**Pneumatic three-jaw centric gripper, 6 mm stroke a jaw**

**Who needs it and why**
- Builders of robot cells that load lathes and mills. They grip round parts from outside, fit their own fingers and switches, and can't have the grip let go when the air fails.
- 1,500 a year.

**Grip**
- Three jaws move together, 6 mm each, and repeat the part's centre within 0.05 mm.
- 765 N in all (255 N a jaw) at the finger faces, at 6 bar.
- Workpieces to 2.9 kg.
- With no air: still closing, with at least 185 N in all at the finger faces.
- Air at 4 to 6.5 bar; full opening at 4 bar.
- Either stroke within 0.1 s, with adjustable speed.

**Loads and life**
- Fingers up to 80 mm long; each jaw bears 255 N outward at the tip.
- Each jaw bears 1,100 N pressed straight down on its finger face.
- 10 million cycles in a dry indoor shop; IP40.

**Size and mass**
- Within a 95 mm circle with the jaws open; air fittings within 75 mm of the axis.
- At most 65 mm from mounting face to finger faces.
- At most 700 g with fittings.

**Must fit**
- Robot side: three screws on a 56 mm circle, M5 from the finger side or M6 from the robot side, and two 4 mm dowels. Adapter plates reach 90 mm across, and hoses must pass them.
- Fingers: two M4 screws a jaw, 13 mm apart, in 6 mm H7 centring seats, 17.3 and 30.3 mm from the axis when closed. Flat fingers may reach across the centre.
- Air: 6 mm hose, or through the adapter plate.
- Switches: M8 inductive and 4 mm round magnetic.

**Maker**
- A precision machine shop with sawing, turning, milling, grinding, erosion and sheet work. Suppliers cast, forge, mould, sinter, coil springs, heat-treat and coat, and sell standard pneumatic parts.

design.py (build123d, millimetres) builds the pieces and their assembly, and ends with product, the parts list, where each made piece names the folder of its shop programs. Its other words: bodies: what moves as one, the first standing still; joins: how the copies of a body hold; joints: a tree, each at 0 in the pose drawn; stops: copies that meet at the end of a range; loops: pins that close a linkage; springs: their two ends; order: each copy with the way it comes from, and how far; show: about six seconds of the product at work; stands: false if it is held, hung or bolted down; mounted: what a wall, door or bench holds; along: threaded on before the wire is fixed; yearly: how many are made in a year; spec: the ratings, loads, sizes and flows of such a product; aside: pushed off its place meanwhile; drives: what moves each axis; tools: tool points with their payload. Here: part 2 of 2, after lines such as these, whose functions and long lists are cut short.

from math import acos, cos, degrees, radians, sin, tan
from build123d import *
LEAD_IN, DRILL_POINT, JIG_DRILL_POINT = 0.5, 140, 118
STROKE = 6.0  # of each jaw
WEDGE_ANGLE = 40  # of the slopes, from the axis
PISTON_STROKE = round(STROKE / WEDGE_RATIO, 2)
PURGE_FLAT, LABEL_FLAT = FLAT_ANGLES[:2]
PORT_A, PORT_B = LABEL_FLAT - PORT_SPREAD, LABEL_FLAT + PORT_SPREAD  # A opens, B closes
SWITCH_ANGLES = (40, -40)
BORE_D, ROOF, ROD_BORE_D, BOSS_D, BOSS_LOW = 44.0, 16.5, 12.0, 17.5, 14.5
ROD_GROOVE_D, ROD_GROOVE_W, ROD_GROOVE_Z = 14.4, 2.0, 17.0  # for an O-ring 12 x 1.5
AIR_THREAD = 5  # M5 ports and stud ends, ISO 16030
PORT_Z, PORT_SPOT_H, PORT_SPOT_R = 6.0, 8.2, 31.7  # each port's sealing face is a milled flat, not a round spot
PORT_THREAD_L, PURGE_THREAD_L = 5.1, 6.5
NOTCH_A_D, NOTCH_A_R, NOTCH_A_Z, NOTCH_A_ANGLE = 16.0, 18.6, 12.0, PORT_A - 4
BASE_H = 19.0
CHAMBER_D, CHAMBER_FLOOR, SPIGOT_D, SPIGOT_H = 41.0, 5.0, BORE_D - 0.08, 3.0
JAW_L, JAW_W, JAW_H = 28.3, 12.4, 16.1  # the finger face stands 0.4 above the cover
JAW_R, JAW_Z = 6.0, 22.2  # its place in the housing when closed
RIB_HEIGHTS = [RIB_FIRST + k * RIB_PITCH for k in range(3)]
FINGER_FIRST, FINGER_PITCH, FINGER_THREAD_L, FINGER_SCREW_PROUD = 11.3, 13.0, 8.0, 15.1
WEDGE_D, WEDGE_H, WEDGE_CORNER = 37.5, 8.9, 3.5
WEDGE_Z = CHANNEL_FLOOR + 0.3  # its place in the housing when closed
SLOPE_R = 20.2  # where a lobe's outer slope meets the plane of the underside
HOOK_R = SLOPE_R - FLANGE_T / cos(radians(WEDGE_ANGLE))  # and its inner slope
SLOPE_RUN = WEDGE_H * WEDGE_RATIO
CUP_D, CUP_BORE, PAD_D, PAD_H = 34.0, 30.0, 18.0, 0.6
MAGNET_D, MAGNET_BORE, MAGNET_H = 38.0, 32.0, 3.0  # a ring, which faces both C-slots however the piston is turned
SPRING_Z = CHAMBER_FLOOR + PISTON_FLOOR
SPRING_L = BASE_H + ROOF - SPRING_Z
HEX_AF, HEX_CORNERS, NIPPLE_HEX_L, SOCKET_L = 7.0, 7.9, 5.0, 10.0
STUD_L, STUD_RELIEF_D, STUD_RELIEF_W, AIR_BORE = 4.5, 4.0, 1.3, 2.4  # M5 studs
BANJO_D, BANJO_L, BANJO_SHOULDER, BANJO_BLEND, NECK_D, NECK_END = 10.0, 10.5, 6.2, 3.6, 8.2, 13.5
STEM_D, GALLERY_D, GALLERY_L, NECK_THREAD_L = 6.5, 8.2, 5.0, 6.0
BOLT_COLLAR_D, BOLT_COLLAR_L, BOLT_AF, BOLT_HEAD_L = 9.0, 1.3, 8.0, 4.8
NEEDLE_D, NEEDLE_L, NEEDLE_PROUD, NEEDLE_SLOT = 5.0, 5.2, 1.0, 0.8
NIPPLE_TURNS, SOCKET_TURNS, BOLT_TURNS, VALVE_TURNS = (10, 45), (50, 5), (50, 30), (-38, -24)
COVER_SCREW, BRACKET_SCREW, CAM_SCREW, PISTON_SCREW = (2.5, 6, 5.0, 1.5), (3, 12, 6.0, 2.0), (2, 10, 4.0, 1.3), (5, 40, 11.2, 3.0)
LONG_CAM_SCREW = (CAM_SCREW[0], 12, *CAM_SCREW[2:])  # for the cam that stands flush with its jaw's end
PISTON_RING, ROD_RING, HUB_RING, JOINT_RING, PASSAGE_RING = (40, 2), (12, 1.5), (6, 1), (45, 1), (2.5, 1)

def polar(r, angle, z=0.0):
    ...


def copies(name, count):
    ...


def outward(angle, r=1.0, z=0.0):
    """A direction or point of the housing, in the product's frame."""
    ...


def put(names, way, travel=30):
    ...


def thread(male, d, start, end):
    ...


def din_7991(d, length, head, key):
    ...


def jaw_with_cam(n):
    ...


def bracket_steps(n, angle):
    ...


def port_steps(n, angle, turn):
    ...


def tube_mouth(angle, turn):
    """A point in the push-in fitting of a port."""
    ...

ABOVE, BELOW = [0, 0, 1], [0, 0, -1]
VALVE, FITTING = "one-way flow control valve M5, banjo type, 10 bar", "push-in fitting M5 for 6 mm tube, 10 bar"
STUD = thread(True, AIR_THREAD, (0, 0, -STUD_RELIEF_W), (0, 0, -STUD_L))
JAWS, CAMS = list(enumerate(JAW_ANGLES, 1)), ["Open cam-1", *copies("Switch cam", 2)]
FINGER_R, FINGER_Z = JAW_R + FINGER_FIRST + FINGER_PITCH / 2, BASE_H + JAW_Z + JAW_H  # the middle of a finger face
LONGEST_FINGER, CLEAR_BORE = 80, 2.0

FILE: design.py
# Supply: air at 4 to 6.5 bar from an outside 5/2 valve; nothing electric is fitted.
# Grease: lithium grease NLGI 2 with MoS2 on guides and wedge; pneumatic seal grease NLGI 1 on cylinder, rod and O-rings.
# Closing at 6 bar, the piston pulls with 844 N of air and 303 N of springs, less 55 N for the seals. The three jaws give 0.76 of that
# at a friction of 0.14 (old grease) and 0.87 at 0.1: 820 to 950 N, rated 765. The springs alone, less 35 N, give 200 to 230 N, rated 185.
# With the throttles open, passages of 3.3 mm2 close the jaws in 0.024 s and open them in 0.05 s.
product = {
    "name": "Pneumatic three-jaw centric gripper",
    "yearly": 1500,
    "pieces": {
        "Housing": {"folder": "housing", "material": "aluminium 7075-T6", "finish": "#8f8468 anodised aluminium",
                    "threads": [thread(False, AIR_THREAD, polar(PORT_SPOT_R, a, PORT_Z), polar(PORT_SPOT_R - PORT_THREAD_L, a, PORT_Z)) for a in (PORT_A, PORT_B)]},
        "Base": {"folder": "base", "material": "aluminium 7075-T6", "finish": "#857b64 anodised aluminium"},
        "Jaw": {"folder": "jaw", "material": "wear steel 450 HB", "finish": "blackened steel"},
        "Wedge hook": {"folder": "wedge_hook", "material": "case-hardening steel 16MnCr5", "finish": "steel"},
        "Piston": {"folder": "piston", "material": "aluminium 6061-T6", "finish": "anodised aluminium"},
        "Spacer": {"folder": "spacer", "material": "aluminium 7075-T6", "finish": "aluminium"},
        "Outer spring": {"folder": "outer_spring", "material": "spring steel", "finish": "steel"},
        "Inner spring": {"folder": "inner_spring", "material": "spring steel", "finish": "steel"},
        "Cover": {"folder": "cover", "material": "stainless steel 304", "finish": "stainless steel"},
        "Centring sleeve": {"folder": "centring_sleeve", "material": "stainless steel 420", "finish": "steel"},
        "Switch cam": {"folder": "switch_cam", "material": "free-cutting steel 11SMnPb30", "finish": "blackened steel"},
        "Open cam": {"folder": "open_cam", "material": "free-cutting steel 11SMnPb30", "finish": "blackened steel"},
        "Switch stop": {"folder": "switch_stop", "material": "free-cutting steel 11SMnPb30", "finish": "blackened steel"},
        "Sensor bracket": {"folder": "sensor_bracket", "material": "acetal (POM)", "finish": "black plastic"},
        "Window plug": {"folder": "window_plug", "material": "acetal (POM)", "finish": "black plastic"},
        "Label": {"folder": "label", "material": "PET", "finish": "#1b2550 plastic"},
        "Double nipple": {"folder": "double_nipple", "material": "brass C360", "finish": "brass",
                          "threads": [STUD, thread(True, AIR_THREAD, (0, 0, NIPPLE_HEX_L + STUD_RELIEF_W), (0, 0, NIPPLE_HEX_L + STUD_L))]},
        "Port socket": {"folder": "port_socket", "material": "brass C360", "finish": "brass", "threads": [thread(False, AIR_THREAD, (0, 0, 0), (0, 0, SOCKET_L))]},
        "Piston screw": {"bought": "ISO10642 M5x40"},
        "Base screw": {"bought": "ISO4762 M3x16"},
        "Finger screw": {"bought": "ISO4762 M4x22", "finish": "zinc steel"},
        "Cover screw": din_7991(*COVER_SCREW),
        "Bracket screw": din_7991(*BRACKET_SCREW),
        "Cam screw": {**din_7991(*CAM_SCREW), "finish": "blackened steel"},
        "Long cam screw": {**din_7991(*LONG_CAM_SCREW), "finish": "blackened steel"},
        "Jack screw": {"bought": "ISO4026 M2x8", "finish": "blackened steel"},
        "Stop screw": {"bought": "ISO4026 M2.5x3", "finish": "zinc steel"},
        "Purge plug": {"bought": "ISO4026 M5x5", "finish": "zinc steel"},
        "Direct port plug": {"bought": "ISO4026 M3x3"},
        "Locating pin": {"bought": "ISO2338 3x8"},
        "Magnet": {"bought": "ring magnet 38 x 32 x 3, bonded NdFeB, axially magnetised", "material": "bonded NdFeB", "finish": "dark grey plastic", "grams": 5.9},
        **{name: {"bought": f"ORING {bore}x{cord}", "material": "rubber NBR"} for name, (bore, cord) in
           (("Piston seal", PISTON_RING), ("Rod seal", ROD_RING), ("Hub seal", HUB_RING), ("Base seal", JOINT_RING), ("Passage seal", PASSAGE_RING))},
        "Sealing ring": {"bought": "sealing washer M5, polyamide", "material": "PA6", "finish": "#2b2622 plastic"},
        "Valve washer": {"bought": "sealing washer M5, wide, polyamide", "material": "PA6", "finish": "#d8d4cf plastic"},
        "Valve body": {"bought": VALVE, "material": "zinc", "finish": "zinc steel", "grams": 5.5,
                       "threads": [thread(False, AIR_THREAD, (0, -NECK_END, BANJO_L / 2), (0, NECK_THREAD_L - NECK_END, BANJO_L / 2))]},
        "Valve bolt": {"bought": VALVE, "material": "brass", "finish": "nickel", "grams": 5,
                       "threads": [STUD, thread(False, NEEDLE_D, (0, 0, BANJO_L + BOLT_HEAD_L), (0, 0, BANJO_L + BOLT_HEAD_L + NEEDLE_PROUD - NEEDLE_L))]},
        "Valve needle": {"bought": VALVE, "material": "steel", "finish": "blackened steel", "grams": 0.8,
                         "threads": [thread(True, NEEDLE_D, (0, 0, 0), (0, 0, -NEEDLE_L))]},
        "Push-in fitting": {"bought": FITTING, "material": "brass", "finish": "nickel", "grams": 3.2, "threads": [STUD]},
        "Release ring": {"bought": FITTING, "material": "acetal (POM)", "finish": "#1462b8 plastic", "grams": 0.2},
    },
    "bodies": {
        "housing": ["Housing-1", "Base-1"],
        "piston": ["Piston-1", "Spacer-1", "Wedge hook-1", "Piston screw-1", "Piston seal-1", *copies("Hub seal", 2), "Magnet-1"],
        # Until fingers are fitted, their screws stand untightened and the sleeves can slide on them
        **{f"jaw {n}": [*jaw_with_cam(n), *[f"{name}-{k}" for name in ("Centring sleeve", "Finger screw") for k in (2 * n - 1, 2 * n)]] for n, _ in JAWS},
    },
    "joins": [["Label-1", "Housing-1", "glue"], ["Magnet-1", "Piston-1", "glue"],
              # Medium threadlocker on the piston screw and thread sealant on the plugs, which a key undoes
              ["Piston screw-1", "Wedge hook-1", "glue"], ["Purge plug-1", "Housing-1", "glue"],
              *[[name, "Base-1", "glue"] for name in copies("Direct port plug", 2)]],
    "joints": [
        {"name": "piston", "type": "slide", "on": "housing", "moves": "piston", "at": [0, 0, BASE_H + ROD_GROOVE_Z], "axis": ABOVE, "range": [0, PISTON_STROKE]},
        *[{"name": f"jaw {n}", "type": "slide", "on": "housing", "moves": f"jaw {n}", "axis": outward(angle), "range": [0, STROKE],
           "at": outward(angle, JAW_R + JAW_L / 2, BASE_H + JAW_Z + RIB_HEIGHTS[1])} for n, angle in JAWS],
    ],
    "loops": [{"type": "slot", "between": [f"jaw {n}", "piston"], "along": outward(angle, -sin(radians(WEDGE_ANGLE)), cos(radians(WEDGE_ANGLE))),
               "at": outward(angle, (SLOPE_R + HOOK_R - SLOPE_RUN) / 2, BASE_H + WEDGE_Z + WEDGE_H / 2), "axis": outward(angle + 90)} for n, angle in JAWS],
    "stops": [{"joint": "piston", "at": 0, "between": ["Piston-1", "Base-1"]}, {"joint": "piston", "at": PISTON_STROKE, "between": ["Spacer-1", "Housing-1"]}],
    "springs": [{"copy": name, "from": ["piston", [0, 0, SPRING_Z]], "to": ["housing", [0, 0, SPRING_Z + SPRING_L]]} for name in ("Outer spring-1", "Inner spring-1")],
    # Closing, at 6 and 6.5 bar; opening gives 912 and 988 N at half the speed
    "drives": [{"joint": "piston", "by": ["Housing-1", "Piston-1"], "rated": 844, "peak": 914, "speed": 300, "brake": False}],
    # The three jaws carry the work between them, and its centre stands still on the housing's axis
    "tools": [{"on": "Housing-1", "at": [0, 0, FINGER_Z + FINGER_SCREW_PROUD], "payload_kg": 2.9}],
    "order": [
        {"put": ["Housing-1"]},
        # Seals, bores, guides and slopes are greased as they go in
        put("Rod seal-1", BELOW),
        *[put(name, outward(angle), 40) for n, angle in JAWS for name in jaw_with_cam(n)],
        # The wedge is held 12.5 high, its rod in the bore, and an elastic band round the jaws' ends keeps each pressed on its lobe.
        # As the wedge is lowered, the jaws follow its outer slopes, which lead the lobes behind the hooks; the band then comes off
        {**put("Wedge hook-1", ABOVE, 40), "aside": {name: outward(angle, WEDGE_D / 2 - JAW_R + LEAD_IN) for n, angle in JAWS for name in jaw_with_cam(n)}},
        {"group": "spacer", "steps": [{"put": ["Spacer-1"]}, put("Hub seal-1", BELOW), put("Hub seal-2", ABOVE)]},
        put("@spacer", BELOW), put("Inner spring-1", BELOW), put("Outer spring-1", BELOW),
        {"group": "piston", "steps": [{"put": ["Piston-1"]}, put("Magnet-1", ABOVE), put("Piston seal-1", ABOVE)]},
        # A press holds the piston against the springs while its screw is tightened to 5 N m
        put("@piston", BELOW), put("Piston screw-1", BELOW, 45), put("Base seal-1", BELOW),
        {"group": "base", "steps": [{"put": ["Base-1"]}, put(["Locating pin-1", *copies("Passage seal", 2)], ABOVE),
                                    put(copies("Direct port plug", 2), BELOW)]},
        put("@base", BELOW), put(copies("Base screw", 6), BELOW),
        put(["Cover-1", "Label-1"], ABOVE), put(copies("Cover screw", 3), ABOVE),
        *[step for n, angle in JAWS for step in bracket_steps(n, angle)],
        put(copies("Switch stop", 2), BELOW, 45), *[put(f"Stop screw-{n}", outward(angle)) for n, angle in enumerate(SWITCH_ANGLES, 1)],
        put("Purge plug-1", outward(PURGE_FLAT)),
        put(copies("Centring sleeve", 6), ABOVE), put(copies("Finger screw", 6), ABOVE),
        *port_steps(1, PORT_A, VALVE_TURNS[0]), *port_steps(2, PORT_B, VALVE_TURNS[1]),
    ],
    "show": [{"move": {"piston": PISTON_STROKE}, "seconds": 1.5}, {"move": {"piston": 0}, "seconds": 1},
             {"move": {"piston": PISTON_STROKE}, "seconds": 1.5}, {"move": {"piston": PISTON_STROKE / 2}, "seconds": 1}, {"move": {"piston": 0}, "seconds": 1}],
    "stands": False, "mounted": ["Base-1"],  # bolted to the robot's wrist
    "spec": {
        "grams": 605,
        "ip": 40,
        "mates": [["Base-1", "PCD 56"]],
        "work": [{"drive": "piston", "by": "fluid", "out": "jaw 1", "travel": STROKE, "newtons": 255, "rated": 844}],  # each jaw, closing
        "loads": [{"in": "Housing-1", "bar": 6.5}, {"in": "Base-1", "bar": 6.5},
                  {"on": "Jaw-1", "newtons": 1100, "way": BELOW, "at": outward(0, FINGER_R, FINGER_Z)},
                  {"on": "Jaw-1", "newtons": 255, "way": outward(0), "at": outward(0, FINGER_R, FINGER_Z + LONGEST_FINGER)}],
        "flows": [{"of": "air", "bar": 6, "in": tube_mouth(PORT_A, VALVE_TURNS[0]), "out": outward(0, (CUP_D + CHAMBER_D) / 4, NOTCH_A_Z), "bore": CLEAR_BORE},
                  {"of": "air", "bar": 6, "in": tube_mouth(PORT_B, VALVE_TURNS[1]), "out": outward(0, MAGNET_D / 2, BASE_H + ROOF - PISTON_STROKE / 2), "bore": CLEAR_BORE}],
    },
}
